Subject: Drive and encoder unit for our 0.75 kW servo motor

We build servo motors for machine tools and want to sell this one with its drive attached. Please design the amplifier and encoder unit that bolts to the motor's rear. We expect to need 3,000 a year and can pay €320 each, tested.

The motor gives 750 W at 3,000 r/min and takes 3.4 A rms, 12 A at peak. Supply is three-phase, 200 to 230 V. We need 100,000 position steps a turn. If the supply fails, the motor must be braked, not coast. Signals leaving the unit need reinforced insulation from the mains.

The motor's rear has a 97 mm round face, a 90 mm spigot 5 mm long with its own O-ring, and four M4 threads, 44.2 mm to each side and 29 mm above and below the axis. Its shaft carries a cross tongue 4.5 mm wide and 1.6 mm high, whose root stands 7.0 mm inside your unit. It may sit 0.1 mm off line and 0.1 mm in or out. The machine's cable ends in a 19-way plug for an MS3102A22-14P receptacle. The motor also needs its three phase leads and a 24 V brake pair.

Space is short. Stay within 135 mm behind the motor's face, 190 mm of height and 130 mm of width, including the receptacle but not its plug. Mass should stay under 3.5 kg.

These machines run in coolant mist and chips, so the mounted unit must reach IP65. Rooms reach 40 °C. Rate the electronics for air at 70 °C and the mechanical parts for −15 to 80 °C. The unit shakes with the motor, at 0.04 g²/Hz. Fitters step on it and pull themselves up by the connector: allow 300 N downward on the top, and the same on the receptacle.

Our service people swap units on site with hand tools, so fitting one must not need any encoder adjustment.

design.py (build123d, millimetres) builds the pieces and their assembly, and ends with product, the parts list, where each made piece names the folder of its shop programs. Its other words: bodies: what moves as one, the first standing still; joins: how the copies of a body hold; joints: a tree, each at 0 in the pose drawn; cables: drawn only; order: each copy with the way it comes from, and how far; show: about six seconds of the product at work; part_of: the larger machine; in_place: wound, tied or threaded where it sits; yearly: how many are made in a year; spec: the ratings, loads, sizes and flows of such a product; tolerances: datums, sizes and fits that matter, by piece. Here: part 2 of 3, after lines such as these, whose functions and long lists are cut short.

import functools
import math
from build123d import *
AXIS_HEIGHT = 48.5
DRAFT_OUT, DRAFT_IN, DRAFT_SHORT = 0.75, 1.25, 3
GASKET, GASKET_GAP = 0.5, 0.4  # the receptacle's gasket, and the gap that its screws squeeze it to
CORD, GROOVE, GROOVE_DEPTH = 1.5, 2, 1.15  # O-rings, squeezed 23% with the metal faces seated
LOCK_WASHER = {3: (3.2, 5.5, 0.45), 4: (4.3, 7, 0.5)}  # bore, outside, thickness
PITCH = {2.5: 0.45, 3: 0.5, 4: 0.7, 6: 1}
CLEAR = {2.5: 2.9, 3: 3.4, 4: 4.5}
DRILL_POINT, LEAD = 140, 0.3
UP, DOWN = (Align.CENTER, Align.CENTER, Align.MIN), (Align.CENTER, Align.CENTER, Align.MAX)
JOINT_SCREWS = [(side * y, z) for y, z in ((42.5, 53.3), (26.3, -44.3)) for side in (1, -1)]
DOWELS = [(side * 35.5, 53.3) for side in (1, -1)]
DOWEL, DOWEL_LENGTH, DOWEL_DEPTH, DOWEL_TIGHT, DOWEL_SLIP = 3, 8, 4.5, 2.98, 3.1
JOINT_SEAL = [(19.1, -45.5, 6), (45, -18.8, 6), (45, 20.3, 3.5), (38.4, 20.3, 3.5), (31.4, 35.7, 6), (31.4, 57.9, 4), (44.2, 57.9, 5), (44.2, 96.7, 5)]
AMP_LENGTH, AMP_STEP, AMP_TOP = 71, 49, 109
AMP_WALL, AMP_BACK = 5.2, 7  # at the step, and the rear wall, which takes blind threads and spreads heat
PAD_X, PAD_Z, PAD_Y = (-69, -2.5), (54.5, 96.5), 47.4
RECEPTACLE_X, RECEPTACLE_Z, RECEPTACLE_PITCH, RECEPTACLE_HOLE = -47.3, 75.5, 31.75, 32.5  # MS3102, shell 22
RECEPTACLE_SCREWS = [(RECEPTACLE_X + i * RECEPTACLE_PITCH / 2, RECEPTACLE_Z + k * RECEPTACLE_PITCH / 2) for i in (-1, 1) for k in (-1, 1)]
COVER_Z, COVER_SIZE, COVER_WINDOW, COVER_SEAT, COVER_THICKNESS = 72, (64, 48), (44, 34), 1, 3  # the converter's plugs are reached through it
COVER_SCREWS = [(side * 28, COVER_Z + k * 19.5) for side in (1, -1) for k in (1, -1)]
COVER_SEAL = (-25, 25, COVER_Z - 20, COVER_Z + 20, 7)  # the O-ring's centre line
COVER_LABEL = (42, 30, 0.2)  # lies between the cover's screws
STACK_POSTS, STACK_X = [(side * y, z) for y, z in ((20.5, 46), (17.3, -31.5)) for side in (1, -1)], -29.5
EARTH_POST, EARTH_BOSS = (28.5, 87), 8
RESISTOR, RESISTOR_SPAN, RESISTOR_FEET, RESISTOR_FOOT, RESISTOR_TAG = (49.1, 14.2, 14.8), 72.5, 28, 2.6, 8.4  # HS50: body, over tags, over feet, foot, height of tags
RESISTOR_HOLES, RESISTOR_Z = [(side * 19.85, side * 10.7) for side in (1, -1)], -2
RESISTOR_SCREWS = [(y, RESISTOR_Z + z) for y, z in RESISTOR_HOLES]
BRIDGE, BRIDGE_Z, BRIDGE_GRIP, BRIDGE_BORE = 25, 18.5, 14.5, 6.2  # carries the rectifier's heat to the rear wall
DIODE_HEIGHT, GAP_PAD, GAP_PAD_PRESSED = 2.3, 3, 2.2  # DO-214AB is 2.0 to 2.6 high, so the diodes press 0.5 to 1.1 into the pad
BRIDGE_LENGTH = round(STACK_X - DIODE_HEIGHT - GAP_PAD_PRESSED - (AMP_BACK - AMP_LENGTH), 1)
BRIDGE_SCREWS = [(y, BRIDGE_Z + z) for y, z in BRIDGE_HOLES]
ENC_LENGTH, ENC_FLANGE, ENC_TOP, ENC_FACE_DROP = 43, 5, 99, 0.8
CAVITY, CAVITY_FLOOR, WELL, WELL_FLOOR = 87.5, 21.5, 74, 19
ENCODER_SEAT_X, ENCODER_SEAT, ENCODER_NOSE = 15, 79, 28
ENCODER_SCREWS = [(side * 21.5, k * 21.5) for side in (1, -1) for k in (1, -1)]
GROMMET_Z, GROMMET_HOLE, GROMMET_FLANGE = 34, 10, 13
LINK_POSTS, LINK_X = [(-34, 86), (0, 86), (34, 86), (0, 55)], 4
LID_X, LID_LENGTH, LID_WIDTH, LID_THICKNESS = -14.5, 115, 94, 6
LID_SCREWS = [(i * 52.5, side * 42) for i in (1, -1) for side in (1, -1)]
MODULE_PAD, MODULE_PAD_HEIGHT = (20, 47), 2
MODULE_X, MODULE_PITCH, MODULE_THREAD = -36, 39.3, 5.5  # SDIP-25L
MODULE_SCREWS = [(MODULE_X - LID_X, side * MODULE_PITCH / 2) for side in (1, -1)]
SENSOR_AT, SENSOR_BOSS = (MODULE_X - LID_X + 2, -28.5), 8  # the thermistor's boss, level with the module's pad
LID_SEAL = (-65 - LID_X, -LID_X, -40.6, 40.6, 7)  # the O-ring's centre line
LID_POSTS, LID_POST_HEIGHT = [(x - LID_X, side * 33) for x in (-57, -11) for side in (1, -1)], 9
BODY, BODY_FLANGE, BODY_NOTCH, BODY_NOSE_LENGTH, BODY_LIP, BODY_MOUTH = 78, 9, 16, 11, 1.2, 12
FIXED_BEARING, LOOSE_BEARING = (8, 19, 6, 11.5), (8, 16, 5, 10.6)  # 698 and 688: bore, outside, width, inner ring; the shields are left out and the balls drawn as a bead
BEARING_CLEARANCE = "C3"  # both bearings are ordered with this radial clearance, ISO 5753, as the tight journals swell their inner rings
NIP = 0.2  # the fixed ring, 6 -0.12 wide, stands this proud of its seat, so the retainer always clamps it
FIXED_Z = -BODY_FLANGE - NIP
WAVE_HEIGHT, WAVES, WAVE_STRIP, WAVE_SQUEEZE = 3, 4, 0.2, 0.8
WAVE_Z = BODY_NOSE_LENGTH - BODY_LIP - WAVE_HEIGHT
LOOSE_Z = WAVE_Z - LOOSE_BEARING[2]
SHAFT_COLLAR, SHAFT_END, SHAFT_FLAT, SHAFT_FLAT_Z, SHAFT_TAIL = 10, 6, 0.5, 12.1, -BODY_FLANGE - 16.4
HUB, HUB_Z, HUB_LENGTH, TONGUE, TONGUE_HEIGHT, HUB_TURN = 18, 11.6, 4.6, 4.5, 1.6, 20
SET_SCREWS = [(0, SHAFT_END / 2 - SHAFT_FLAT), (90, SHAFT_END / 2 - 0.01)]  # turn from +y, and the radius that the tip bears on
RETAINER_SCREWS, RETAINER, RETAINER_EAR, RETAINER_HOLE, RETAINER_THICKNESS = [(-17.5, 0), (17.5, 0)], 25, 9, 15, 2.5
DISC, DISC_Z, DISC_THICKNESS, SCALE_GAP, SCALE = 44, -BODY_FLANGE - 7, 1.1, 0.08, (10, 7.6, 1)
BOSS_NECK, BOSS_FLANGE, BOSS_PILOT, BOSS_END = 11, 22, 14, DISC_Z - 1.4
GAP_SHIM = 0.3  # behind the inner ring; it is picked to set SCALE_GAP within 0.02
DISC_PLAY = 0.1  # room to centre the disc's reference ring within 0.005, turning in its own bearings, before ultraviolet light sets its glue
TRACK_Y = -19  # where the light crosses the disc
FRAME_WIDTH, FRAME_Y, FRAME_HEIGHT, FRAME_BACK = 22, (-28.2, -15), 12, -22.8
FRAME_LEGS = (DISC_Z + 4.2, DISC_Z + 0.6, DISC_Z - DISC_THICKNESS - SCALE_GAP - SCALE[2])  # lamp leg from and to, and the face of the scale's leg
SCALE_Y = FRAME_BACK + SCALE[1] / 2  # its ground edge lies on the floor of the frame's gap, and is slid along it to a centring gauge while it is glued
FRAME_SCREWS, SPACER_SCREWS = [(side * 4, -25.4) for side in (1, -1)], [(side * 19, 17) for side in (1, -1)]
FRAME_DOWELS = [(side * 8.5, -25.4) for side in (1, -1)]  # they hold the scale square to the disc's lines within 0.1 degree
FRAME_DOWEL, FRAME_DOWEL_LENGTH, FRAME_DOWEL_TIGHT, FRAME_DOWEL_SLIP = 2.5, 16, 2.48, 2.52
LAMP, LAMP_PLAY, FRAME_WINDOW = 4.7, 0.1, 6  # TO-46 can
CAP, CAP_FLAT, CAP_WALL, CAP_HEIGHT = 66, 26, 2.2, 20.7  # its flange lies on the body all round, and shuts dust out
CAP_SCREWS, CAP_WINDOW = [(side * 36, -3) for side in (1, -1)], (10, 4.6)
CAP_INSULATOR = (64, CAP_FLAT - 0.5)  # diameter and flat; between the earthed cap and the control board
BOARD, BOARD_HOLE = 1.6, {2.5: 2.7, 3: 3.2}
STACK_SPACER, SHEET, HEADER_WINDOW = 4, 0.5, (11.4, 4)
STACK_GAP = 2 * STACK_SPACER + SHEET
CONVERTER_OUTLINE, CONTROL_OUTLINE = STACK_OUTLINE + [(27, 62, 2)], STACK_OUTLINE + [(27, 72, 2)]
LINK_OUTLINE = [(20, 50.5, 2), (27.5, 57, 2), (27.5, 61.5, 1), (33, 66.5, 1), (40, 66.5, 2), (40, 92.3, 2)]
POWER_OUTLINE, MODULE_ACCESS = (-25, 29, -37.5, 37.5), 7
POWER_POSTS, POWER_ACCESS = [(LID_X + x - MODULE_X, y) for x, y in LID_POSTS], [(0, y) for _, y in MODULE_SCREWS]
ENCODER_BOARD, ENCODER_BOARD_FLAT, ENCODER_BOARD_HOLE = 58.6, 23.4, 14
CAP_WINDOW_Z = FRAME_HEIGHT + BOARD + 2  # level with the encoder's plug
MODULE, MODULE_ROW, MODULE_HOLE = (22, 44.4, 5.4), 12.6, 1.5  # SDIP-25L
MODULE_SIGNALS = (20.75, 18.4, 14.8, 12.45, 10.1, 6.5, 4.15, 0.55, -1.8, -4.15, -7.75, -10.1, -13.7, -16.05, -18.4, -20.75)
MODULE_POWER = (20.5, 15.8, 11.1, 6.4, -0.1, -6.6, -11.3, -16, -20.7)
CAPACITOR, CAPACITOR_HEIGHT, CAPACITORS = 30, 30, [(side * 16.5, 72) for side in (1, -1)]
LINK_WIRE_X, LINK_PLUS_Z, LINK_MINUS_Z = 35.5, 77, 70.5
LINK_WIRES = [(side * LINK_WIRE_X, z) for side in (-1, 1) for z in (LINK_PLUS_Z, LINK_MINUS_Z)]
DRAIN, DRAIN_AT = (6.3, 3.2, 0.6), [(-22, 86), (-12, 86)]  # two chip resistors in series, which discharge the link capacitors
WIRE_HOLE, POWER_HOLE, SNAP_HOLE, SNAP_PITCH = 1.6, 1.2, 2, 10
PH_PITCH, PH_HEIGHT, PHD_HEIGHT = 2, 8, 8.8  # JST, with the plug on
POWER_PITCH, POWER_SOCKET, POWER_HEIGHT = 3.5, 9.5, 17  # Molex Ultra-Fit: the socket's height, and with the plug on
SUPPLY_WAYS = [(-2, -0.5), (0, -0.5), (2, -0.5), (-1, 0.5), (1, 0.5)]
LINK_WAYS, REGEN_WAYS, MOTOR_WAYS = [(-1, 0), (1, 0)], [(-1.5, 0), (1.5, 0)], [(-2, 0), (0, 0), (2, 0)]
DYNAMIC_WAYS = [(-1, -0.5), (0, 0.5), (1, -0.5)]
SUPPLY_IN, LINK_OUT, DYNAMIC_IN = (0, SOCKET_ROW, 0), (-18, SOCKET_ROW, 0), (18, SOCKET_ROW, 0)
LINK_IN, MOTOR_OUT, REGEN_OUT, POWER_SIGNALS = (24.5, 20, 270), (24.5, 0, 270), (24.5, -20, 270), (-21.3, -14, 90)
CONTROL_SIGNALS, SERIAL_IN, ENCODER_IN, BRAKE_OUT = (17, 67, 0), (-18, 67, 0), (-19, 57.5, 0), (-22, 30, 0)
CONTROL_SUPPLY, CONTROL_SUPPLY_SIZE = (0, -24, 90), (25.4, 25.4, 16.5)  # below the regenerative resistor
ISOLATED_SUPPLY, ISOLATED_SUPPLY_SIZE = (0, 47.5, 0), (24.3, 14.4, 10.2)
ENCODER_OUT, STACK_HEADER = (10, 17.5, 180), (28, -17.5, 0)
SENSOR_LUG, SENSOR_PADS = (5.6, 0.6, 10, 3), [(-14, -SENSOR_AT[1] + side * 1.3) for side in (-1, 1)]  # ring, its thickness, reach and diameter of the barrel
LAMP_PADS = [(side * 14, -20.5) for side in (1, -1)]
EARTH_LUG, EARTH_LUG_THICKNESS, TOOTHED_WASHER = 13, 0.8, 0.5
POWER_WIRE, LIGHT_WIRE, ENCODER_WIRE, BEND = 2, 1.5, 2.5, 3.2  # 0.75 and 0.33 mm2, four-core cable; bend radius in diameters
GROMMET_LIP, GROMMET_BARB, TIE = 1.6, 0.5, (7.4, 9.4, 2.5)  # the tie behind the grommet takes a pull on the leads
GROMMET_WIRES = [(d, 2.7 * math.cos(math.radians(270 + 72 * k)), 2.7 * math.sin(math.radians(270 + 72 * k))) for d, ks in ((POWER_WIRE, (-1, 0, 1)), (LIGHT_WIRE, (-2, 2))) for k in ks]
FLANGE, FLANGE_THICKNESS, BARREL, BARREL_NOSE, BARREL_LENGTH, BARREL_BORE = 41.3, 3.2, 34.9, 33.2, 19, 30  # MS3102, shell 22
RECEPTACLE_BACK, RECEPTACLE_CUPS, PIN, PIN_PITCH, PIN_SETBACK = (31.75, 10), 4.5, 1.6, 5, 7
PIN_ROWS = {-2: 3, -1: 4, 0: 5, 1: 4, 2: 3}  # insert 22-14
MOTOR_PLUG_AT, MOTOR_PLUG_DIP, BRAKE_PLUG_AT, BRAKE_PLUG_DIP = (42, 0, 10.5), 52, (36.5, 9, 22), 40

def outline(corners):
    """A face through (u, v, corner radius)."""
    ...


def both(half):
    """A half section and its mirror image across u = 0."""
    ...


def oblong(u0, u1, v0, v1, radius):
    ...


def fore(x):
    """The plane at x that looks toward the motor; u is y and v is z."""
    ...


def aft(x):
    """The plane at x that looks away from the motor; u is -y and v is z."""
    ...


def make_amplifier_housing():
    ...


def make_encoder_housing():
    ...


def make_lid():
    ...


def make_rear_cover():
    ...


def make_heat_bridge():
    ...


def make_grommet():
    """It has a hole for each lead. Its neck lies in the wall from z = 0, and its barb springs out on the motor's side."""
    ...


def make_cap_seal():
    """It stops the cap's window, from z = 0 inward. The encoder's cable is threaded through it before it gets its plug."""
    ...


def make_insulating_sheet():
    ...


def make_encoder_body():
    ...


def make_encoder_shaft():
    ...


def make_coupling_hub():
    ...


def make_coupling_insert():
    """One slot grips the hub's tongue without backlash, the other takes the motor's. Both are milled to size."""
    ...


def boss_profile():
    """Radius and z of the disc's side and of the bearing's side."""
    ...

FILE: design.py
def make_disc_boss():
    disc_side, bearing_side = boss_profile()
    with BuildPart() as boss:
        with BuildSketch(Plane.XZ):
            Polygon(*disc_side, *reversed(bearing_side), align=None)
        revolve(axis=Axis.Z)
    return boss.part


def make_bearing_retainer():
    with BuildPart() as plate:
        with BuildSketch():
            RectangleRounded(2 * RETAINER_SCREWS[1][0] + RETAINER_EAR, RETAINER, RETAINER / 2 - 2)
            Circle(RETAINER_HOLE / 2, mode=Mode.SUBTRACT)
            with Locations(*RETAINER_SCREWS):
                Circle(CLEAR[3] / 2, mode=Mode.SUBTRACT)
        extrude(amount=RETAINER_THICKNESS)
    return plate.part


def make_sensor_frame():
    """A U that straddles the disc: the lamp in one leg, the fixed scale and the receiver's window in the other."""
    back, front = FRAME_Y
    foot, top = -BODY_FLANGE, -BODY_FLANGE - FRAME_HEIGHT
    with BuildPart() as frame:
        with BuildSketch(Plane.YZ.offset(-FRAME_WIDTH / 2)):
            Polygon((back, foot), (FRAME_BACK, foot), (FRAME_BACK, FRAME_LEGS[0]), (front, FRAME_LEGS[0]), (front, FRAME_LEGS[1]), (FRAME_BACK, FRAME_LEGS[1]),
                    (FRAME_BACK, FRAME_LEGS[2]), (front, FRAME_LEGS[2]), (front, top), (back, top), align=None)
        extrude(amount=FRAME_WIDTH)
        with BuildSketch(Plane.XY.offset(top)):
            with Locations(*FRAME_SCREWS):
                Circle(CLEAR[2.5] / 2)
            with Locations(*FRAME_DOWELS):
                Circle(FRAME_DOWEL_SLIP / 2)
            with Locations((0, TRACK_Y)):
                Circle((LAMP + LAMP_PLAY) / 2)
        extrude(amount=FRAME_HEIGHT, mode=Mode.SUBTRACT)
        with Locations((0, TRACK_Y, top)):
            Cylinder(FRAME_WINDOW / 2, FRAME_LEGS[2] - top, align=UP, mode=Mode.SUBTRACT)
    return frame.part


def flat_topped(d, flat, radius):
    """A disc with a flat toward +y."""
    with BuildSketch() as sketch:
        Circle(d / 2)
        split(bisect_by=Plane.XZ.offset(-flat), keep=Keep.TOP)
        fillet(sketch.vertices().group_by(Axis.Y)[-1], radius)
    return sketch.sketch


@functools.cache
def cap_room():
    with BuildPart() as room:
        extrude(flat_topped(CAP - 2 * CAP_WALL, CAP_FLAT - CAP_WALL, 3), amount=CAP_HEIGHT - CAP_WALL, taper=1)
        fillet(room.edges().group_by(Axis.Z)[-1], 0.8)
    return room.part


def make_encoder_cap():
    """z runs from the rim to the closed end."""
    with BuildPart() as cap:
        extrude(flat_topped(CAP, CAP_FLAT, 3 + CAP_WALL), amount=CAP_HEIGHT, taper=1)
        fillet(cap.edges().group_by(Axis.Z)[-1], 0.8 + CAP_WALL)
        with BuildSketch():
            add(flat_topped(BODY, CAP_FLAT, 3))
            with Locations(*CAP_SCREWS):
                Circle(CLEAR[3] / 2, mode=Mode.SUBTRACT)
        extrude(amount=CAP_WALL, taper=1)
        add(cap_room(), mode=Mode.SUBTRACT)
        with BuildSketch(Plane((ENCODER_OUT[0], CAP_FLAT, CAP_WINDOW_Z), x_dir=(1, 0, 0), z_dir=(0, -1, 0))):
            RectangleRounded(*CAP_WINDOW, 1)
        extrude(amount=CAP_WALL + 0.8, taper=DRAFT_SHORT, mode=Mode.SUBTRACT)
    return cap.part


def make_cap_insulator():
    with BuildPart() as disc:
        extrude(flat_topped(*CAP_INSULATOR, 3), amount=SHEET)
    return disc.part


# ---------------------------------------------------------------- bare boards
def board(face, holes):
    """holes: places by diameter."""
    with BuildPart() as part:
        with BuildSketch():
            add(face)
            for d, places in holes.items():
                with Locations(*places):
                    Circle(d / 2, mode=Mode.SUBTRACT)
        extrude(amount=BOARD)
    return part.part


def pins(spot, ways, pitch=POWER_PITCH):
    """The pins of a part on a board; ways: their places in pitches."""
    u, v, turn = spot
    return [tuple((Pos(u, v) * Rot(0, 0, turn) * Pos(along * pitch, across * pitch)).position)[:2] for along, across in ways]


def make_converter_board():
    return board(outline(both(CONVERTER_OUTLINE)), {BOARD_HOLE[3]: STACK_POSTS, POWER_HOLE: pins(SUPPLY_IN, SUPPLY_WAYS) + pins(LINK_OUT, LINK_WAYS) + pins(DYNAMIC_IN, DYNAMIC_WAYS)})


def make_control_board():
    return board(outline(both(CONTROL_OUTLINE)), {BOARD_HOLE[3]: STACK_POSTS})


def make_link_board():
    return board(outline(both(LINK_OUTLINE)), {BOARD_HOLE[3]: LINK_POSTS, WIRE_HOLE: LINK_WIRES, SNAP_HOLE: [(u, v + side * SNAP_PITCH / 2) for u, v in CAPACITORS for side in (1, -1)]})


def make_power_board():
    return board(outline(oblong(*POWER_OUTLINE, 3)), {BOARD_HOLE[3]: POWER_POSTS, MODULE_ACCESS: POWER_ACCESS, MODULE_HOLE: [(MODULE_ROW, v) for v in MODULE_POWER],
                                                      POWER_HOLE: pins(MOTOR_OUT, MOTOR_WAYS) + pins(LINK_IN, LINK_WAYS) + pins(REGEN_OUT, REGEN_WAYS)})


def make_encoder_board():
    return board(flat_topped(ENCODER_BOARD, ENCODER_BOARD_FLAT, 3), {BOARD_HOLE[2.5]: FRAME_SCREWS + SPACER_SCREWS, ENCODER_BOARD_HOLE: [(0, 0)]})


# ---------------------------------------------------------------- bought parts
def ring(bore, outside, height, edge=0):
    with BuildPart() as part:
        Cylinder(outside / 2, height, align=UP)
        if edge:
            chamfer(part.edges().filter_by(GeomType.CIRCLE), edge)
        if bore:
            Cylinder(bore / 2, height, align=UP, mode=Mode.SUBTRACT)
    return part.part


def bearing_rings(bore, outside, width, shoulder):
    """The inner ring with its row of balls, and the outer ring with its raceway."""
    rings = []
    for blank, ball, mode in ((ring(bore, shoulder, width), 0.5, Mode.ADD), (ring(shoulder + 0.5, outside, width, LEAD), 0.6, Mode.SUBTRACT)):
        with BuildPart() as part:
            add(blank)
            with Locations((0, 0, width / 2)):
                Torus(shoulder / 2 + 0.2, ball, mode=mode)
        rings.append(part.part)
    return rings


def cap_screw(size, length):
    """ISO 4762."""
    with BuildPart() as screw:
        Cylinder(0.875 * size, size, align=UP)
        Cylinder(size / 2, length, align=DOWN)
        chamfer([screw.edges().group_by(Axis.Z)[k][0] for k in (0, -1)], 0.1 * size)
        with BuildSketch(Plane.XY.offset(size)):
            RegularPolygon(0.375 * size, 6, major_radius=False)
        extrude(amount=-0.55 * size, mode=Mode.SUBTRACT)
    return screw.part


def pan_screw(size, length):
    """ISO 7045."""
    head, height = {2.5: (5, 2.1), 3: (5.6, 2.4), 4: (8, 3.1)}[size]
    with BuildPart() as screw:
        Cylinder(head / 2, height, align=UP)
        fillet(screw.edges().group_by(Axis.Z)[-1], 0.55 * height)
        Cylinder(size / 2, length, align=DOWN)
        chamfer(screw.edges().group_by(Axis.Z)[0], 0.12 * size)
        with BuildSketch(Plane.XY.offset(height)):
            Rectangle(size, size / 4)
            Rectangle(size / 4, size)
        extrude(amount=-0.55 * height, mode=Mode.SUBTRACT)
    return screw.part


def set_screw(size, length):
    """ISO 4026."""
    with BuildPart() as screw:
        Cylinder(size / 2, length, align=DOWN)
        chamfer(screw.edges().group_by(Axis.Z)[0], 0.12 * size)
        with BuildSketch():
            RegularPolygon(size / 4, 6, major_radius=False)
        extrude(amount=-size / 2, mode=Mode.SUBTRACT)
    return screw.part


def make_disc_nut():
    """ISO 7040 M6."""
    with BuildPart() as nut:
        with BuildSketch():
            RegularPolygon(5, 6, major_radius=False)
        extrude(amount=5.2)
        Cylinder(4.5, 7, align=UP)
        Cylinder(SHAFT_END / 2, 7, align=UP, mode=Mode.SUBTRACT)
    return nut.part


def o_ring(corners):
    """It lies in a groove that reaches from z = 0 to its depth."""
    line = outline(corners).face().outer_wire().moved(Pos(0, 0, GROOVE_DEPTH / 2))
    with BuildPart() as seal:
        with BuildSketch(Plane(line @ 0, z_dir=line % 0)):
            Circle(CORD / 2)
        sweep(path=line)
    return seal.part


def make_wave_spring():
    """Drawn at its free height; squeezed between the body's lip and the loose outer ring it gives 9 N."""
    rise, outside = (WAVE_HEIGHT + WAVE_SQUEEZE - WAVE_STRIP) / WAVES, LOOSE_BEARING[1] - 0.4
    with BuildPart() as spring:
        with BuildSketch(Plane.XZ):
            for k in range(WAVES):
                ends, middle = ((k + 1) * rise - 0.1, k * rise) if k % 2 else (k * rise, (k + 1) * rise - 0.1)
                with BuildLine():
                    low = ThreePointArc((-outside / 2, ends), (0, middle), (outside / 2, ends))
                    high = ThreePointArc((-outside / 2, ends + WAVE_STRIP), (0, middle + WAVE_STRIP), (outside / 2, ends + WAVE_STRIP))
                    Line(low @ 0, high @ 0)
                    Line(low @ 1, high @ 1)
                make_face()
        extrude(amount=outside, both=True)
        Cylinder(outside / 2 - 0.05, 4 * WAVES * rise, mode=Mode.INTERSECT)
        Cylinder(BODY_MOUTH / 2 + 0.2, 4 * WAVES * rise, mode=Mode.SUBTRACT)
    return spring.part


def block(length, width, height):
    with BuildPart() as part:
        Box(length, width, height, align=UP)
    return part.part


def make_lamp():
    """The flange lies on z = 0 and the lens looks toward -z."""
    with BuildPart() as lamp:
        Cylinder(LAMP / 2, 3.4, align=DOWN)
        fillet(lamp.edges().group_by(Axis.Z)[0], 1.2)
        Cylinder(LAMP / 2 + 0.35, 0.3, align=UP)
    return lamp.part


def contacts():
    """Row, and place in the row, of the receptacle's 19 pins."""
    return [(row, k - (count - 1) / 2) for row, count in PIN_ROWS.items() for k in range(count)]


def contact_place(row, place):
    return place * PIN_PITCH, row * PIN_PITCH * math.sin(math.radians(60))


def make_receptacle():
    """MS3102 shell 22 with its insulator; the back of the flange lies on z = 0."""
    mouth = FLANGE_THICKNESS + BARREL_LENGTH
    with BuildPart() as shell:
        with BuildSketch():
            RectangleRounded(FLANGE, FLANGE, 4.5)
            with GridLocations(RECEPTACLE_PITCH, RECEPTACLE_PITCH, 2, 2):
                Circle(CLEAR[3] / 2, mode=Mode.SUBTRACT)
        extrude(amount=FLANGE_THICKNESS)
        fillet(shell.faces().sort_by(Axis.Z)[-1].outer_wire().edges(), 0.6)
        with BuildSketch(Plane.XZ):  # the coupling thread, 1 3/8-18 UNEF, is drawn plain
            Polygon((0, -RECEPTACLE_BACK[1]), (RECEPTACLE_BACK[0] / 2, -RECEPTACLE_BACK[1]), (RECEPTACLE_BACK[0] / 2, FLANGE_THICKNESS - 1), (BARREL / 2, FLANGE_THICKNESS - 1), (BARREL / 2, mouth - 4),
                    (BARREL_NOSE / 2, mouth - 3), (BARREL_NOSE / 2, mouth - 0.5), (BARREL_NOSE / 2 - 0.5, mouth), (BARREL_BORE / 2 + 0.3, mouth), (BARREL_BORE / 2, mouth - 0.3),
                    (BARREL_BORE / 2, FLANGE_THICKNESS + 3), (0, FLANGE_THICKNESS + 3), align=None)
        revolve(axis=Axis.Z)
        with Locations((0, BARREL_BORE / 2, FLANGE_THICKNESS + 3)):  # polarising key
            Box(2.4, 2.4, BARREL_LENGTH - 5, align=UP)
        with BuildSketch(Plane.XY.offset(-RECEPTACLE_BACK[1])):
            with Locations(*[contact_place(*c) for c in contacts()]):
                Circle(PIN / 2)
        extrude(amount=RECEPTACLE_BACK[1] + FLANGE_THICKNESS + 3, mode=Mode.SUBTRACT)
    return shell.part


def make_receptacle_pin():
    """A size 16 contact; its solder cup hangs below z = 0, the insulator's back."""
    with BuildPart() as pin:
        Cylinder(PIN / 2, RECEPTACLE_BACK[1] + FLANGE_THICKNESS + BARREL_LENGTH - PIN_SETBACK, align=UP)
        fillet(pin.edges().group_by(Axis.Z)[-1], 0.6)
        Cylinder(PIN / 2 + 0.5, RECEPTACLE_CUPS, align=DOWN)
        with Locations((0, 0, RECEPTACLE_BACK[1] + FLANGE_THICKNESS + 3)):  # the shoulder on the insulator's face
            Cylinder(PIN / 2 + 0.3, 0.3, align=UP)
    return pin.part


def make_receptacle_gasket():
    with BuildPart() as gasket:
        with BuildSketch():
            RectangleRounded(FLANGE, FLANGE, 4.5)
            Circle(RECEPTACLE_HOLE / 2, mode=Mode.SUBTRACT)
            with GridLocations(RECEPTACLE_PITCH, RECEPTACLE_PITCH, 2, 2):
                Circle(CLEAR[3] / 2, mode=Mode.SUBTRACT)
        extrude(amount=GASKET)
    return gasket.part


def make_power_module():
    """The face that meets the lid lies on z = 0; the two rows of leads reach the board."""
    width, length, height = MODULE
    with BuildPart() as module:
        with BuildSketch():
            RectangleRounded(width, length, 1)
            with Locations(*[(0, math.copysign(MODULE_PITCH / 2 + 2, y)) for _, y in MODULE_SCREWS]):
                SlotCenterToCenter(4, 3.2, rotation=90, mode=Mode.SUBTRACT)
        extrude(amount=height)
        reach = LID_POST_HEIGHT - MODULE_PAD_HEIGHT - height / 2
        for side, row, wide, through in ((-1, MODULE_SIGNALS, 0.7, 0), (1, MODULE_POWER, 1.1, BOARD + 1)):
            with Locations(*[(side * MODULE_ROW, v, height / 2) for v in row]):
                Box(0.5, wide, reach + through, align=UP)
                with Locations((-side, 0, 0)):
                    Box(2, wide, 0.5, align=UP)
    return module.part


def make_link_capacitor():
    with BuildPart() as can:
        Cylinder(CAPACITOR / 2, CAPACITOR_HEIGHT, align=UP)
        fillet(can.edges().filter_by(GeomType.CIRCLE), 1)
        with Locations((0, 0, 3.5)):  # the bead that holds its seal
            Torus(CAPACITOR / 2 + 0.3, 1.2, mode=Mode.SUBTRACT)
    return can.part


def make_regen_resistor():
    """HS50: its flat back lies on z = 0, with a foot at two opposite corners and a solder tag at each end."""
    length, width, height = RESISTOR
    with BuildPart() as resistor:
        Box(*RESISTOR, align=UP)
        chamfer(resistor.edges().filter_by(Axis.X).group_by(Axis.Z)[-1], 3)
        with BuildSketch():
            for u, v in RESISTOR_HOLES:
                with Locations((u, math.copysign(RESISTOR_FEET / 4, v))):
                    Rectangle(length - 2 * abs(u), RESISTOR_FEET / 2)
            with Locations(*RESISTOR_HOLES):
                Circle(BOARD_HOLE[3] / 2, mode=Mode.SUBTRACT)
        extrude(amount=RESISTOR_FOOT)
        with Locations((0, 0, RESISTOR_TAG)):
            Cylinder(1.2, RESISTOR_SPAN, rotation=(0, 90, 0))
    return resistor.part


def connector(length, width, socket, height):
    """The pins' middle is the origin."""
    with BuildPart() as pair:
        Box(length, width, socket, align=UP)
        Box(length - 0.8, width - 1.2, height, align=UP)
        with Locations((0, width / 2 - 0.5, socket - 1)):
            Box(min(length / 2, 6), 1.6, height - socket, align=UP)
    return pair.part


def power_size(ways):
    """Length and width of a power socket's housing."""
    return [2 * max(way[k] for way in ways) * POWER_PITCH + 5.5 for k in (0, 1)]


def power_connector(ways):
    return connector(*power_size(ways), POWER_SOCKET, POWER_HEIGHT)


def make_encoder_connector():
    """Side entry: the plug's wires leave toward -y."""
    with BuildPart() as pair:
        Box(8.2, 4.2, 4.3, align=UP)
        with Locations((0, -3.5, 0.5)):
            Box(6.2, 4.6, 3.4, align=UP)
    return pair.part


def hanging_plug(width, thick, length, ways):
    """The wires enter at z = 0, and the nose with its contact holes points along +z."""
    with BuildPart() as plug:
        with BuildSketch():
            RectangleRounded(thick, width, 0.6)
        extrude(amount=0.55 * length)
        with BuildSketch():
            RectangleRounded(thick - 1.6, width - 1.6, 0.6)
        extrude(amount=length)
        with BuildSketch(Plane.XZ):  # latch
            Polygon(*[(-thick / 2 - out, along * length) for out, along in ((-0.9, 0.5), (-0.9, 0.38), (1, 0.34), (1.6, 0.08), (2.5, 0.1), (2, 0.5), (0.6, 0.8), (-0.3, 0.8), (0.6, 0.55))], align=None)
        extrude(amount=width / 5, both=True)
        with Locations((0, 0, length)), GridLocations(0, (width - 2) / ways, 1, ways):
            Cylinder(0.8, 0.4 * length, align=DOWN, mode=Mode.SUBTRACT)
    return plug.part


def make_thermistor():
    """A ring lug for M3 with the bead sealed in its barrel, which points toward -x."""
    ring_d, thickness, reach, barrel = SENSOR_LUG
    with BuildPart() as lug:
        with BuildSketch():
            Circle(ring_d / 2)
            Rectangle(reach - 4, barrel, align=(Align.MAX, Align.CENTER))
            Circle(BOARD_HOLE[3] / 2, mode=Mode.SUBTRACT)
        extrude(amount=thickness)
        with Locations((2.5 - reach, 0, barrel / 2 + 0.1)):
            Cylinder(barrel / 2, 5, rotation=(0, 90, 0))
    return lug.part


def make_cable_tie():
    _, outside, width = TIE
    with BuildPart() as tie:
        with Locations((0, outside / 2 + 1, 0)):
            Box(4.5, 3.6, width, align=UP)
        add(ring(*TIE))
    return tie.part


def make_earth_terminal():
    """A crimp ring for M4; the barrel points toward -x."""
    with BuildPart() as terminal:
        with BuildSketch():
            Circle(4)
            Rectangle(EARTH_LUG - 3, 3.2, align=(Align.MAX, Align.CENTER))
            Circle(LOCK_WASHER[4][0] / 2, mode=Mode.SUBTRACT)
        extrude(amount=EARTH_LUG_THICKNESS)
        with Locations((3 - EARTH_LUG, 0, 1.8)):
            Cylinder(1.7, 6, rotation=(0, 90, 0))
    return terminal.part


def make_toothed_washer():
    """DIN 6798 A 4.3."""
    with BuildPart() as washer:
        add(ring(LOCK_WASHER[4][0], 8, TOOTHED_WASHER))
        with PolarLocations(4, 11):
            Box(1.8, 0.6, 2, mode=Mode.SUBTRACT)
    return washer.part


# ---------------------------------------------------------------- places
UNIT = Pos(0, 0, AXIS_HEIGHT)
FLIP = Rot(0, 180, 0)
BEDDED = Pos(0, 0, (GASKET_GAP - GASKET) / 2)  # a gasket is drawn at its free thickness, in the middle of its gap
ON_LID = UNIT * Pos(LID_X, 0, AMP_TOP)
ON_PAD = UNIT * Pos(RECEPTACLE_X, -PAD_Y, RECEPTACLE_Z) * Rot(90, 0, 0)
ON_SEAT = UNIT * Location(aft(-AMP_LENGTH - COVER_SEAT))
ON_POSTS = UNIT * Location(fore(STACK_X))
ENCODER = UNIT * Location(fore(ENCODER_SEAT_X))
ROTOR = ENCODER * Rot(0, 0, HUB_TURN)
ON_BODY = ENCODER * Pos(0, 0, -BODY_FLANGE) * FLIP
CONVERTER = ON_POSTS * Pos(0, 0, BOARD) * FLIP
CONTROL = ON_POSTS * Pos(0, 0, BOARD + STACK_GAP)
LINK = UNIT * Location(aft(LINK_X))
POWER = ON_LID * Pos(MODULE_X - LID_X, 0, -LID_POST_HEIGHT) * Rot(180, 0, 0)
ENCODER_PCB = ON_BODY * Pos(0, 0, FRAME_HEIGHT)
MODULE_PLACE = POWER * Pos(0, 0, MODULE_PAD_HEIGHT - LID_POST_HEIGHT)
SENSOR_PLACE = ON_LID * Pos(*SENSOR_AT, -MODULE_PAD_HEIGHT) * Rot(180, 0, 0)
ON_BACK = UNIT * Location(fore(AMP_BACK - AMP_LENGTH))
RESISTOR_PLACE = ON_BACK * Pos(0, RESISTOR_Z)
EARTH_PLACE = ON_POSTS * Pos(*EARTH_POST)
MOTOR_PLUG = UNIT * Pos(*MOTOR_PLUG_AT) * Rot(0, 90 + MOTOR_PLUG_DIP, 0)
BRAKE_PLUG = UNIT * Pos(*BRAKE_PLUG_AT) * Rot(0, 90 + BRAKE_PLUG_DIP, 0)


def on_top(place, spot):
    """A connector's place on a board's component side."""
    return place * Pos(spot[0], spot[1], BOARD) * Rot(0, 0, spot[2])


def underneath(place, spot):
    return place * Pos(spot[0], spot[1], 0) * Rot(0, 0, spot[2]) * FLIP


def each(place, spots, z=0):
    return [place * Pos(u, v, z) for u, v in spots]


if __name__ == "__main__":
    cap_m4x12, set_m3x6, washer_m3, washer_m4 = cap_screw(4, 12), set_screw(3, 6), ring(*LOCK_WASHER[3]), ring(*LOCK_WASHER[4])
    flange_holes = [(x - RECEPTACLE_X, z - RECEPTACLE_Z) for x, z in RECEPTACLE_SCREWS]
    pan_m3x6, pan_m3x8, pan_m3x10, pan_m3x18, pan_m25x18 = pan_screw(3, 6), pan_screw(3, 8), pan_screw(3, 10), pan_screw(3, 18), pan_screw(2.5, 18)
    link_connector, pan_m4x12, frame_dowel = power_connector(LINK_WAYS), pan_screw(4, 12), ring(0, FRAME_DOWEL, FRAME_DOWEL_LENGTH, 0.25)
    signal_connector, capacitor, drain, pin = connector(17.9, 5, 6.5, PHD_HEIGHT), make_link_capacitor(), block(*DRAIN), make_receptacle_pin()
    dowel, stack_spacer, encoder_spacer = ring(0, DOWEL, DOWEL_LENGTH, LEAD), ring(3.2, 6, STACK_SPACER), ring(2.7, 5, FRAME_HEIGHT)
    (fixed_inner, fixed_outer), (loose_inner, loose_outer) = bearing_rings(*FIXED_BEARING), bearing_rings(*LOOSE_BEARING)
    assembly = Compound(children=[
        UNIT * make_amplifier_housing(),  # Amplifier housing-1
        UNIT * make_encoder_housing(),  # Encoder housing-1
        ON_LID * make_lid(),  # Lid-1
        ON_SEAT * make_rear_cover(),  # Rear cover-1
        ON_SEAT * Pos(0, COVER_Z, COVER_THICKNESS) * block(*COVER_LABEL),  # Warning label-1
        ON_SEAT * Pos(0, 0, -GROOVE_DEPTH) * o_ring(oblong(*COVER_SEAL)),  # Cover O-ring-1
        UNIT * Location(fore(0)) * o_ring(both(JOINT_SEAL)),  # Joint O-ring-1
        ON_LID * o_ring(oblong(*LID_SEAL)),  # Lid O-ring-1
        # Serrated washers lock the outer screws, and bite through the paint to earth each outer piece.
        *[p * washer_m4 for p in each(UNIT * Location(fore(ENC_FLANGE)), JOINT_SCREWS)],  # Joint washer
        *[p * cap_m4x12 for p in each(UNIT * Location(fore(ENC_FLANGE)), JOINT_SCREWS, LOCK_WASHER[4][2])],  # Joint screw
        *[p * dowel for p in each(UNIT * Location(fore(DOWEL_DEPTH - DOWEL_LENGTH)), DOWELS)],  # Dowel
        *[p * washer_m4 for p in each(ON_LID, LID_SCREWS, LID_THICKNESS)],  # Lid washer
        *[p * pan_m4x12 for p in each(ON_LID, LID_SCREWS, LID_THICKNESS + LOCK_WASHER[4][2])],  # Lid screw
        *[p * washer_m3 for p in each(ON_SEAT, COVER_SCREWS, COVER_THICKNESS)],  # Cover washer
        *[p * pan_m3x8 for p in each(ON_SEAT, COVER_SCREWS, COVER_THICKNESS + LOCK_WASHER[3][2])],  # Cover screw
        # receptacle and earth
        ON_PAD * BEDDED * make_receptacle_gasket(),  # Receptacle gasket-1
        ON_PAD * Pos(0, 0, GASKET_GAP) * make_receptacle(),  # Receptacle-1
        *[p * pin for p in each(ON_PAD, [contact_place(*c) for c in contacts()], GASKET_GAP - RECEPTACLE_BACK[1])],  # Receptacle pin
        *[p * washer_m3 for p in each(ON_PAD, flange_holes, GASKET_GAP + FLANGE_THICKNESS)],  # Receptacle washer
        *[p * pan_m3x8 for p in each(ON_PAD, flange_holes, GASKET_GAP + FLANGE_THICKNESS + LOCK_WASHER[3][2])],  # Receptacle screw
        EARTH_PLACE * make_toothed_washer(),  # Toothed washer-1
        EARTH_PLACE * Pos(0, 0, TOOTHED_WASHER) * make_earth_terminal(),  # Earth terminal-1
        EARTH_PLACE * Pos(0, 0, TOOTHED_WASHER + EARTH_LUG_THICKNESS) * pan_screw(4, 8),  # Earth screw-1
        # on the rear wall, with thermal paste: regenerative resistor and heat bridge
        RESISTOR_PLACE * make_regen_resistor(),  # Regenerative resistor-1
        *[p * pan_m3x6 for p in each(ON_BACK, RESISTOR_SCREWS, RESISTOR_FOOT)],  # Resistor screw, thread lock
        ON_BACK * Pos(0, BRIDGE_Z) * make_heat_bridge(),  # Heat bridge-1
        *[p * pan_m3x18 for p in each(ON_BACK, BRIDGE_SCREWS, BRIDGE_GRIP)],  # Bridge screw, thread lock
        ON_BACK * Pos(0, BRIDGE_Z, BRIDGE_LENGTH) * block(BRIDGE, BRIDGE, GAP_PAD),  # Thermal pad-1
        # converter and control boards
        CONVERTER * make_converter_board(),  # Converter board-1
        on_top(CONVERTER, SUPPLY_IN) * power_connector(SUPPLY_WAYS),  # Supply connector-1
        on_top(CONVERTER, LINK_OUT) * link_connector,  # Power connector 2-way-1
        on_top(CONVERTER, DYNAMIC_IN) * power_connector(DYNAMIC_WAYS),  # Dynamic brake connector-1
        on_top(CONVERTER, CONTROL_SUPPLY) * block(*CONTROL_SUPPLY_SIZE),  # Control supply-1
        underneath(CONTROL, STACK_HEADER) * block(10.2, 2.5, STACK_GAP),  # Stacking header-1
        *[p * stack_spacer for z in (BOARD, BOARD + STACK_SPACER + SHEET) for p in each(ON_POSTS, STACK_POSTS, z)],  # Stack spacer
        ON_POSTS * Pos(0, 0, BOARD + STACK_SPACER) * make_insulating_sheet(),  # Insulating sheet-1
        CONTROL * make_control_board(),  # Control board-1
        on_top(CONTROL, ISOLATED_SUPPLY) * block(*ISOLATED_SUPPLY_SIZE),  # Isolated supply-1
        underneath(CONTROL, CONTROL_SIGNALS) * signal_connector,  # Signal connector-1
        underneath(CONTROL, SERIAL_IN) * connector(11.9, 5, 6.5, PHD_HEIGHT),  # Serial connector-1
        on_top(CONTROL, ENCODER_IN) * connector(9.9, 4.5, 6, PH_HEIGHT),  # Feedback connector-1
        on_top(CONTROL, BRAKE_OUT) * connector(5.9, 4.5, 6, PH_HEIGHT),  # Brake connector-1
        *[p * pan_m3x18 for p in each(CONTROL, STACK_POSTS, BOARD)],  # Stack screw, thread lock
        # power board under the lid; the module and the thermistor lie on thermal paste
        SENSOR_PLACE * make_thermistor(),  # Thermistor-1
        SENSOR_PLACE * Pos(0, 0, SENSOR_LUG[1]) * pan_screw(3, 5),  # Thermistor screw, thread lock-1
        MODULE_PLACE * make_power_module(),  # Power module-1
        *[p * pan_m3x10 for p in each(MODULE_PLACE, POWER_ACCESS, MODULE[2])],  # Module screw, thread lock
        POWER * make_power_board(),  # Power board-1
        on_top(POWER, MOTOR_OUT) * power_connector(MOTOR_WAYS),  # Power connector 3-way-1
        on_top(POWER, LINK_IN) * link_connector,  # Power connector 2-way-2
        on_top(POWER, REGEN_OUT) * power_connector(REGEN_WAYS),  # Resistor connector-1
        on_top(POWER, POWER_SIGNALS) * signal_connector,  # Signal connector-2
        *[p * pan_m3x8 for p in each(POWER, POWER_POSTS, BOARD)],  # Board screw, thread lock
        # link capacitors in the encoder housing's box
        LINK * make_link_board(),  # Link board-1
        *[p * FLIP * capacitor for p in each(LINK, CAPACITORS)],  # Link capacitor
        *[p * drain for p in each(LINK, DRAIN_AT, BOARD)],  # Discharge resistor
        *[p * pan_m3x8 for p in each(LINK, LINK_POSTS, BOARD)],  # Board screw, thread lock
        # encoder: what stands still
        ENCODER * make_encoder_body(),  # Encoder body-1
        *[p * pan_m3x10 for p in each(ENCODER, ENCODER_SCREWS, WELL_FLOOR - ENCODER_SEAT_X)],  # Encoder screw, thread lock
        ENCODER * Pos(0, 0, FIXED_Z) * fixed_outer,  # Fixed bearing outer ring-1
        ENCODER * Pos(0, 0, LOOSE_Z) * loose_outer,  # Loose bearing outer ring-1
        ENCODER * Pos(0, 0, WAVE_Z - WAVE_SQUEEZE / 2) * make_wave_spring(),  # Wave spring-1
        ON_BODY * Pos(0, 0, NIP) * make_bearing_retainer(),  # Bearing retainer-1
        *[p * pan_m3x8 for p in each(ON_BODY, RETAINER_SCREWS, NIP + RETAINER_THICKNESS)],  # Retainer screw, thread lock
        ENCODER * make_sensor_frame(),  # Sensor frame-1
        *[p * frame_dowel for p in each(ON_BODY, FRAME_DOWELS, FRAME_HEIGHT - FRAME_DOWEL_LENGTH - 0.2)],  # Frame dowel
        ENCODER * Pos(0, TRACK_Y, FRAME_LEGS[0]) * make_lamp(),  # Encoder lamp-1
        ENCODER * Pos(0, SCALE_Y, FRAME_LEGS[2]) * block(*SCALE),  # Fixed scale-1
        *[p * encoder_spacer for p in each(ON_BODY, SPACER_SCREWS)],  # Encoder spacer
        ENCODER_PCB * make_encoder_board(),  # Encoder board-1
        underneath(ENCODER_PCB, (0, TRACK_Y, 0)) * block(4, 4, 1.5),  # Photodiode array-1
        on_top(ENCODER_PCB, ENCODER_OUT) * make_encoder_connector(),  # Encoder connector-1
        *[p * pan_m25x18 for p in each(ENCODER_PCB, FRAME_SCREWS + SPACER_SCREWS, BOARD)],  # Sensor screw, thread lock
        ON_BODY * make_encoder_cap(),  # Encoder cap-1
        *[p * pan_m3x6 for p in each(ON_BODY, CAP_SCREWS, CAP_WALL)],  # Cap screw, thread lock
        ON_BODY * Pos(ENCODER_OUT[0], CAP_FLAT - 0.25, CAP_WINDOW_Z) * Rot(90, 0, 0) * make_cap_seal(),  # Cap seal-1
        ON_BODY * Pos(0, 0, CAP_HEIGHT) * make_cap_insulator(),  # Cap insulator-1
        # encoder: what turns
        ROTOR * make_encoder_shaft(),  # Encoder shaft-1

        ROTOR * Pos(0, 0, FIXED_Z) * fixed_inner,  # Fixed bearing inner ring-1
        ROTOR * Pos(0, 0, LOOSE_Z) * loose_inner,  # Loose bearing inner ring-1
        ROTOR * Pos(0, 0, FIXED_Z - GAP_SHIM) * ring(FIXED_BEARING[0] + 0.1, BOSS_NECK, GAP_SHIM),  # Gap shim-1
        ROTOR * make_disc_boss(),  # Disc boss-1
        ROTOR * Pos(0, 0, DISC_Z - DISC_THICKNESS) * ring(BOSS_PILOT + DISC_PLAY, DISC, DISC_THICKNESS),  # Code disc-1
        ROTOR * Pos(0, 0, BOSS_END) * FLIP * make_disc_nut(),  # Disc nut-1
        ROTOR * Pos(0, 0, HUB_Z) * make_coupling_hub(),  # Coupling hub-1
        ROTOR * Pos(0, 0, HUB_Z + HUB_LENGTH) * make_coupling_insert(),  # Coupling insert-1
        *[ROTOR * Pos(0, 0, HUB_Z + HUB_LENGTH / 2) * Rot(0, 0, turn) * Pos(0, tip + 6, 0) * Rot(-90, 0, 0) * set_m3x6 for turn, tip in SET_SCREWS],  # Set screw, thread lock
        # leads to the motor: the plugs hang free until it is fitted, and are then tied to its bracket, clear of the coupling
        ENCODER * Pos(0, GROMMET_Z) * make_grommet(),  # Grommet-1
        ENCODER * Pos(0, GROMMET_Z, -GROMMET_LIP - TIE[2]) * make_cable_tie(),  # Cable tie-1
        MOTOR_PLUG * hanging_plug(10, 5.5, 21, 3),  # Motor plug-1
        BRAKE_PLUG * hanging_plug(6, 4.2, 11.5, 2),  # Brake plug-1
    ])


# ---------------------------------------------------------------- wiring
def spot(place, x=0, y=0, z=0):
    """A point of a placed piece, with its height taken from the axis."""
    return (place * Pos(x, y, z)).position - UNIT.position


def cable(d, colour, *corners):
    """A cable through corners, each rounded to its bend radius."""
    points = [Vector(c) + UNIT.position for c in corners]
    ways = [(b - a).normalized() for a, b in zip(points, points[1:])]
    through = [(points[0], ways[0])]
    for point, into, out in zip(points[1:], ways, ways[1:]):
        run = BEND * d * math.tan(math.radians(into.get_angle(out)) / 2)
        through += [(point - into * run, into), (point + out * run, out)]
    through.append((points[-1], ways[-1]))
    through = [now for now, after in zip(through, through[1:] + [None]) if not after or (after[0] - now[0]).length > 0.3]
    return {"d": d, "finish": f"{colour} plastic", "through": [["frame", [round(v, 2) for v in p], [round(v, 3) for v in way]] for p, way in through]}


def cup(row, place):
    return spot(ON_PAD, *contact_place(row, place), GASKET_GAP - RECEPTACLE_BACK[1] - RECEPTACLE_CUPS)


def wire_ends(place, ways, pitch=POWER_PITCH, height=POWER_HEIGHT):
    """Where the wires leave a plug, in the order of its pins."""
    return [spot(place, along * pitch, across * pitch, height) for along, across in ways]


def wiring():
    supply, link_out, dynamic = (wire_ends(on_top(CONVERTER, at), ways) for at, ways in ((SUPPLY_IN, SUPPLY_WAYS), (LINK_OUT, LINK_WAYS), (DYNAMIC_IN, DYNAMIC_WAYS)))
    link_in, phases, regen = (wire_ends(on_top(POWER, at), ways) for at, ways in ((LINK_IN, LINK_WAYS), (MOTOR_OUT, MOTOR_WAYS), (REGEN_OUT, REGEN_WAYS)))
    brake = wire_ends(on_top(CONTROL, BRAKE_OUT), [(-0.5, 0), (0.5, 0)], PH_PITCH, PH_HEIGHT)
    link_pads = {side: [spot(LINK, -side * LINK_WIRE_X, z, BOARD) for z in (LINK_PLUS_Z, LINK_MINUS_Z)] for side in (1, -1)}
    cables = []
    # mains and control power, from the receptacle down to the converter board
    for k, (start, end) in enumerate(zip((cup(0, -2), cup(0, -1), cup(-1, -1.5), cup(2, -1), cup(1, -1.5)), supply)):
        cables.append(cable(*((POWER_WIRE, "black") if k < 3 else (LIGHT_WIRE, "orange")), start, (start.X, end.Y, start.Z), (min(start.X, end.X - 7.5), end.Y, end.Z), end))
    # protective earth
    start, end = cup(2, 0), spot(EARTH_PLACE, -EARTH_LUG, 0, TOOTHED_WASHER + 1.8)
    cables.append(cable(POWER_WIRE, "green", start, (start.X, -18, start.Z), (end.X, 6, end.Z), end))
    # DC link: converter board to capacitors, and on to the power board
    for start, end, x, (y, z), colour in zip(link_out, link_pads[1], (-53.5, -57), ((32, 68), (36, 68)), ("red", "black")):
        cables.append(cable(POWER_WIRE, colour, start, (x, start.Y, start.Z), (x, y, z), (-25, end.Y, end.Z), end))
    for start, end, z, colour in zip(link_pads[-1], link_in, (73, LINK_MINUS_Z), ("red", "black")):
        cables.append(cable(POWER_WIRE, colour, start, (start.X - 4, start.Y, start.Z), (end.X, end.Y, z), end))
    # regenerative resistor
    x, z = -60, 75
    for side, y, lane, end in zip((-1, 1), (6, 10), (20.5, 24), regen):
        start = spot(RESISTOR_PLACE, side * (RESISTOR_SPAN / 2 - 1.5), 1.2, RESISTOR_TAG)
        past_bridge = (start.X, start.Y, 5), (x, side * 17, 16), (x, side * 17, 31 if side > 0 else 34.5), (x, y, 40), (x, y, 52)
        cables.append(cable(LIGHT_WIRE, "white", start, *past_bridge, (x, lane, 63), (x, lane, z), (-36, lane, z), (-24, end.Y, z), (end.X, end.Y, z), end))
    # phases and brake, through the grommet to the hanging plugs; each phase's contact also takes a light wire to the dynamic brake
    for start, end, k, (d, y, z), colour in zip(phases, reversed(dynamic), (-1, 0, 1), GROMMET_WIRES, ("#d8476f", "white", "grey")):
        z, main, branch = z + GROMMET_Z, start + Vector(0.8, 0, 0), start - Vector(1, 0, 0)
        cables.append(cable(d, colour, main, (main.X, main.Y, 75), (-2.5, 2 * y, 64), (-2.5, y, z), (25 - (k == 0), y, z), spot(MOTOR_PLUG, 0, 3 * k, -5), spot(MOTOR_PLUG, 0, 3 * k, 0)))
        cables.append(cable(LIGHT_WIRE, colour, branch, (branch.X, branch.Y, 75), (-20, branch.Y, 75), (-42, end.Y, 75), (-51.4, end.Y, 75), (-51.4, end.Y, end.Z), end))
    for start, k, (d, y, z) in zip(brake, (-1, 1), GROMMET_WIRES[3:]):
        z += GROMMET_Z
        cables.append(cable(d, "#2a7fb0", start, (-3 - k, start.Y, start.Z), (1 - k, -12, z + 1.5 + k), (5 - k, y, z), (26, y, z), spot(BRAKE_PLUG, 0, 1.25 * k, -4), spot(BRAKE_PLUG, 0, 1.25 * k, 0)))
    # serial link, stop input and brake supply; gate and sense signals; encoder
    start, end = cup(-1, 1.5), spot(underneath(CONTROL, SERIAL_IN), z=PHD_HEIGHT)
    cables.append(cable(3.5, "grey", start, (start.X, end.Y, end.Z + 1), end))
    start, end = spot(underneath(CONTROL, CONTROL_SIGNALS), z=PHD_HEIGHT), spot(on_top(POWER, POWER_SIGNALS), z=PHD_HEIGHT)
    cables.append(cable(4, "grey", start, (-38, start.Y, start.Z), (end.X, end.Y, 77), end))
    start, end = spot(ENCODER_PCB, ENCODER_OUT[0], ENCODER_OUT[1] + 5.8, CAP_WINDOW_Z - FRAME_HEIGHT), spot(on_top(CONTROL, ENCODER_IN), z=PH_HEIGHT)
    cables.append(cable(ENCODER_WIRE, "grey", start, (start.X, start.Y, 33), (0, end.Y, 46), (0, end.Y, end.Z), end))
    for side, colour in ((1, "red"), (-1, "black")):  # the encoder's lamp
        (x, y), z = LAMP_PADS[0], -BODY_FLANGE - 0.5
        cables.append(cable(0.6, colour, *[spot(ENCODER, side * u, v, w) for u, v, w in ((1.2, TRACK_Y, FRAME_LEGS[0] + 0.3), (1.2, TRACK_Y, z), (x, y, z), (x, y, -BODY_FLANGE - FRAME_HEIGHT))]))
    for side, pad in zip((-1, 1), SENSOR_PADS):  # the lid's thermistor
        start, end = spot(SENSOR_PLACE, -SENSOR_LUG[2], side * 0.6, SENSOR_LUG[3] / 2), spot(POWER, *pad)
        cables.append(cable(0.8, "black", start, (end.X, end.Y, start.Z), end))
    return cables


# ---------------------------------------------------------------- the product
def made(folder, material, finish, **more):
    return {"folder": folder, "material": material, "finish": finish, **more}


def bought(name, finish, material, grams, **more):
    return {"bought": name, "finish": finish, "material": material, "grams": grams, **more}


def copies(name, *numbers):
    return [f"{name}-{n}" for n in numbers]


def put(names, way=None, travel=None):
    step = {"put": [names] if isinstance(names, str) else names}
    return {**step, "from": list(way), "travel": travel} if way else step


FORE, AFT, ABOVE, BELOW, NEAR = (1, 0, 0), (-1, 0, 0), (0, 0, 1), (0, 0, -1), (0, -1, 0)
BLACK, BRIGHT = "#25252b paint", "zinc steel"
RECEPTACLE_NAME = "circular receptacle MS3102A22-14P, 19 pins, 13 A 250 V"
CONVERTER_PARTS = ["Supply connector-1", "Power connector 2-way-1", "Dynamic brake connector-1", "Control supply-1"]
POWER_SOCKETS = ["Power connector 3-way-1", "Power connector 2-way-2", "Resistor connector-1", "Signal connector-2"]

product = {
    "name": "Servo amplifier and encoder unit, 0.75 kW",
    "yearly": 3000,
    "part_of": "integrated AC servo motor",
    "pieces": {
        "Amplifier housing": made("amplifier_housing", "aluminium A380", BLACK),
        "Encoder housing": made("encoder_housing", "aluminium A380", BLACK, inside="aluminium"),
        "Lid": made("lid", "aluminium A380", BLACK),
        "Rear cover": made("rear_cover", "steel DC01", BLACK),
        "Heat bridge": made("heat_bridge", "aluminium 6061-T6", "aluminium"),
        "Grommet": made("grommet", "rubber NBR", "black rubber"),
        "Cap seal": made("cap_seal", "rubber NBR", "black rubber"),
        "Cap insulator": made("cap_insulator", "PET", "white plastic"),
        "Insulating sheet": made("insulating_sheet", "PET", "white plastic"),
        "Encoder body": made("encoder_body", "free-cutting steel 11SMnPb30", "nickel"),
        "Encoder shaft": made("encoder_shaft", "stainless steel 303", "stainless steel",
                              threads=[{"male": True, "d": SHAFT_END, "pitch": PITCH[6], "from": [0, 0, BOSS_END + 0.2], "to": [0, 0, SHAFT_TAIL]}]),
        "Coupling hub": made("coupling_hub", "stainless steel 303", "stainless steel"),
        "Coupling insert": made("coupling_insert", "acetal (POM)", "#cdb79b plastic"),
        "Disc boss": made("disc_boss", "stainless steel 303", "stainless steel"),
        "Bearing retainer": made("bearing_retainer", "stainless steel 304", "stainless steel"),
        "Sensor frame": made("sensor_frame", "aluminium 6061-T6", "black anodised aluminium"),
        "Encoder cap": made("encoder_cap", "zinc", "zinc"),
        "Converter board": made("converter_board", "FR4", "green"),
        "Link board": made("link_board", "FR4", "green"),
        "Power board": made("power_board", "FR4", "green"),
        "Control board": made("control_board", "FR4", "green"),
        "Encoder board": made("encoder_board", "FR4", "green"),
        "Receptacle": bought(RECEPTACLE_NAME, BLACK, "zinc", 75),
        "Receptacle pin": bought(RECEPTACLE_NAME, "silver", "brass", 0.6),
        "Receptacle gasket": bought("flange gasket for shell 22, NBR 0.5", "black rubber", "rubber NBR", 0.5),
        "Power module": bought("three-phase IGBT power module STGIPS20K60, 600 V 18 A", "black plastic", "epoxy", 14),
        "Link capacitor": bought("electrolytic capacitor 270 uF 400 V 105 C, snap-in 30 x 30", "#1c2a55 plastic", "aluminium", 33),
        "Discharge resistor": bought("film chip resistor 2512, 110 kohm 5% 1 W 200 V", "black plastic", "epoxy", 0.04),
        "Regenerative resistor": bought("aluminium-housed wirewound resistor HS50, 56 ohm 50 W", "gold", "aluminium", 32),
        "Thermal pad": bought("soft thermal gap pad 25 x 25 x 3, 3 W/mK, 5 kV, tacky", "grey rubber", "silicone", 5.5),
        "Lid O-ring": bought("O-ring 87 x 1.5, NBR 70", "black rubber", "rubber NBR", 0.6),
        "Cover O-ring": bought("O-ring 52 x 1.5, NBR 70", "black rubber", "rubber NBR", 0.4),
        "Joint O-ring": bought("O-ring 143 x 1.5, NBR 70", "black rubber", "rubber NBR", 1),
        "Thermistor": bought("NTC thermistor 10 kohm in an insulated M3 ring lug, 2.7 kV, with leads", "tin", "copper", 0.4),
        "Cable tie": bought("cable tie 2.5 x 100", "white plastic", "PA6", 0.2),
        "Warning label": bought("polyester label 42 x 30, oil-proof: 380 V inside, switch off and wait 5 minutes before opening this cover or the lid", "#e8c21a plastic", "PET", 0.4),
        "Gap shim": bought("inner-ring shim 8 x 11, 0.1 to 0.5 in steps of 0.02", "stainless steel", "stainless steel 304", 0.1),
        **{f"{name} washer": bought("serrated lock washer S4, 4.3 x 7 x 0.5", finish, "spring steel", 0.1) for name, finish in (("Joint", "blackened steel"), ("Lid", BRIGHT))},
        **{f"{name} washer": bought("serrated lock washer S3, 3.2 x 5.5 x 0.45", BRIGHT, "spring steel", 0.05) for name in ("Cover", "Receptacle")},
        "Control supply": bought("AC/DC module RAC05-15SK, 230 V to 15 V 0.33 A, -40 to 90 C", "black plastic", "epoxy", 20),
        "Isolated supply": bought("DC/DC module TIM 2-1211, 15 V to 5 V 0.4 A, reinforced insulation 5 kV rms, -40 to 95 C", "black plastic", "epoxy", 7),
        **{name: bought(f"Molex Ultra-Fit socket and keyed plug, {kind}, 14 A 600 V, 120 C", finish, "PA6", grams) for name, kind, finish, grams in (
            ("Supply connector", "2 x 5 ways with 5 contacts", "black plastic", 3.5), ("Dynamic brake connector", "2 x 3 ways with 3 contacts", "#cdb79b plastic", 2.2),
            ("Power connector 2-way", "3 ways with 2 contacts, black key", "black plastic", 1.4), ("Power connector 3-way", "5 ways with 3 contacts, black key", "black plastic", 2.2),
            ("Resistor connector", "4 ways with 2 contacts, tan key", "#cdb79b plastic", 1.7))},
        "Signal connector": bought("JST PHD socket and keyed plug, 16 ways, 3 A", "white plastic", "PA6", 2),
        "Serial connector": bought("JST PHD socket and keyed plug, 10 ways, 3 A", "white plastic", "PA6", 1.3),
        "Feedback connector": bought("JST PH socket and keyed plug, 4 ways, 2 A", "white plastic", "PA6", 0.6),
        "Brake connector": bought("JST PH socket and keyed plug, 2 ways, 2 A", "white plastic", "PA6", 0.4),
        "Encoder connector": bought("JST GH side-entry socket and keyed plug, 4 ways, 1 A", "white plastic", "PA6", 0.3),
        "Stacking header": bought("board-to-board header and socket, 4 ways at 2.54, 8.5 high", "black plastic", "PBT-GF30", 0.6),
        "Motor plug": bought("keyed wire-to-wire plug, 3 ways, 12 A 600 V", "#efe9d8 plastic", "PA6", 2),
        "Brake plug": bought("keyed wire-to-wire plug JST SM, 2 ways, 3 A", "#2e2628 plastic", "PA6", 0.6),
        "Earth terminal": bought("crimp ring terminal M4, 0.5 to 1.5 mm2", "tin", "copper", 0.7),
        "Toothed washer": bought("toothed lock washer DIN 6798 A 4.3", BRIGHT, "spring steel", 0.1),
        "Stack spacer": bought("spacer 3.2 x 6 x 4", "nickel", "brass", 0.7),
        "Encoder spacer": bought("spacer 2.7 x 5 x 12", "nickel", "brass", 1.4),
        "Code disc": bought("chrome-on-glass code disc 44 x 14 x 1.1, 2048 lines, index and three commutation tracks U V W", "clear", "glass", 3.8),
        "Fixed scale": bought("chrome-on-glass fixed scale 10 x 7.6 x 1, edge ground to its lines", "clear", "glass", 0.2),
        "Encoder lamp": bought("infrared LED 850 nm 20 mA with lens, TO-46", "gold", "steel", 0.3),
        "Photodiode array": bought("encoder photodiode array, 4 fields, index and U V W", "black plastic", "epoxy", 0.1),
        "Wave spring": bought("crest-to-crest wave spring 12.4 x 15.6, strip 0.2, 11 N/mm", "stainless steel", "stainless spring steel 301", 0.45, flexible=True),
        **{f"Fixed bearing {half} ring": {"bought": "BEARING 698", "clearance": BEARING_CLEARANCE} for half in ("inner", "outer")},
        **{f"Loose bearing {half} ring": {"bought": "BEARING 688", "clearance": BEARING_CLEARANCE} for half in ("inner", "outer")},
        "Disc nut": {"bought": "ISO7040 M6"},
        "Dowel": {"bought": "ISO2338 3x8"},
        "Frame dowel": {"bought": "ISO2338 2.5x16"},
        "Set screw, thread lock": {"bought": "ISO4026 M3x6", "finish": "blackened steel"},
        "Joint screw": {"bought": "ISO4762 M4x12", "finish": "blackened steel"},
        "Lid screw": {"bought": "ISO7045 M4x12", "finish": BRIGHT},
        "Earth screw": {"bought": "ISO7045 M4x8", "finish": BRIGHT},
        "Encoder screw, thread lock": {"bought": "ISO7045 M3x10", "finish": "blackened steel"},
        "Thermistor screw, thread lock": {"bought": "ISO7045 M3x5", "finish": BRIGHT},
        "Sensor screw, thread lock": {"bought": "ISO7045 M2.5x18", "finish": BRIGHT},
        "Module screw, thread lock": {"bought": "ISO7045 M3x10", "finish": BRIGHT},
        **{name: {"bought": "ISO7045 M3x18", "finish": BRIGHT} for name in ("Stack screw, thread lock", "Bridge screw, thread lock")},
        **{name: {"bought": "ISO7045 M3x8", "finish": BRIGHT} for name in ("Cover screw", "Receptacle screw", "Board screw, thread lock", "Retainer screw, thread lock")},
        **{name: {"bought": "ISO7045 M3x6", "finish": BRIGHT} for name in ("Cap screw, thread lock", "Resistor screw, thread lock")},
    },
    "bodies": {
        "frame": ["Amplifier housing-1"],
        "rotor": ["Encoder shaft-1", "Fixed bearing inner ring-1", "Loose bearing inner ring-1", "Gap shim-1", "Disc boss-1", "Code disc-1", "Disc nut-1", "Coupling hub-1", "Coupling insert-1", *copies("Set screw, thread lock", 1, 2)],
    },
    "joins": [
        *[[d, "Encoder housing-1", "press"] for d in copies("Dowel", 1, 2)],
        *[[d, "Encoder body-1", "press"] for d in copies("Frame dowel", 1, 2)],
        ["Cap seal-1", "Encoder cap-1", "press"],
        ["Fixed bearing inner ring-1", "Encoder shaft-1", "press"],
        ["Loose bearing inner ring-1", "Encoder shaft-1", "press"],
        # The insert grips the tongue lightly and slides along it; once the motor is on, it is shut in between the hubs
        ["Coupling insert-1", "Coupling hub-1", "press"],
        ["Disc boss-1", "Encoder shaft-1", "glue"],  # retaining compound, once the shim is picked
        ["Code disc-1", "Disc boss-1", "glue"],
        ["Fixed scale-1", "Sensor frame-1", "glue"],
        ["Encoder lamp-1", "Sensor frame-1", "glue"],
        ["Cap insulator-1", "Encoder cap-1", "glue"],
        ["Warning label-1", "Rear cover-1", "glue"],
        ["Thermal pad-1", "Heat bridge-1", "glue"],  # only its tacky face holds it, until the diodes press on it
        # The stacking header is drawn with its socket, which is soldered to the control board
        *[[part, "Converter board-1", "solder"] for part in (*CONVERTER_PARTS, "Stacking header-1")],
        *[[part, "Control board-1", "solder"] for part in ("Isolated supply-1", "Signal connector-1", "Serial connector-1", "Feedback connector-1", "Brake connector-1")],
        *[[part, "Power board-1", "solder"] for part in ("Power module-1", *POWER_SOCKETS)],
        *[[part, "Link board-1", "solder"] for part in copies("Link capacitor", 1, 2) + copies("Discharge resistor", 1, 2)],  # a bead of silicone also steadies each can
        *[[part, "Encoder board-1", "solder"] for part in ("Photodiode array-1", "Encoder connector-1")],
    ],
    "joints": [{"name": "shaft", "type": "hinge", "on": "frame", "moves": "rotor", "at": [HUB_Z + ENCODER_SEAT_X, 0, AXIS_HEIGHT], "axis": [1, 0, 0]}],
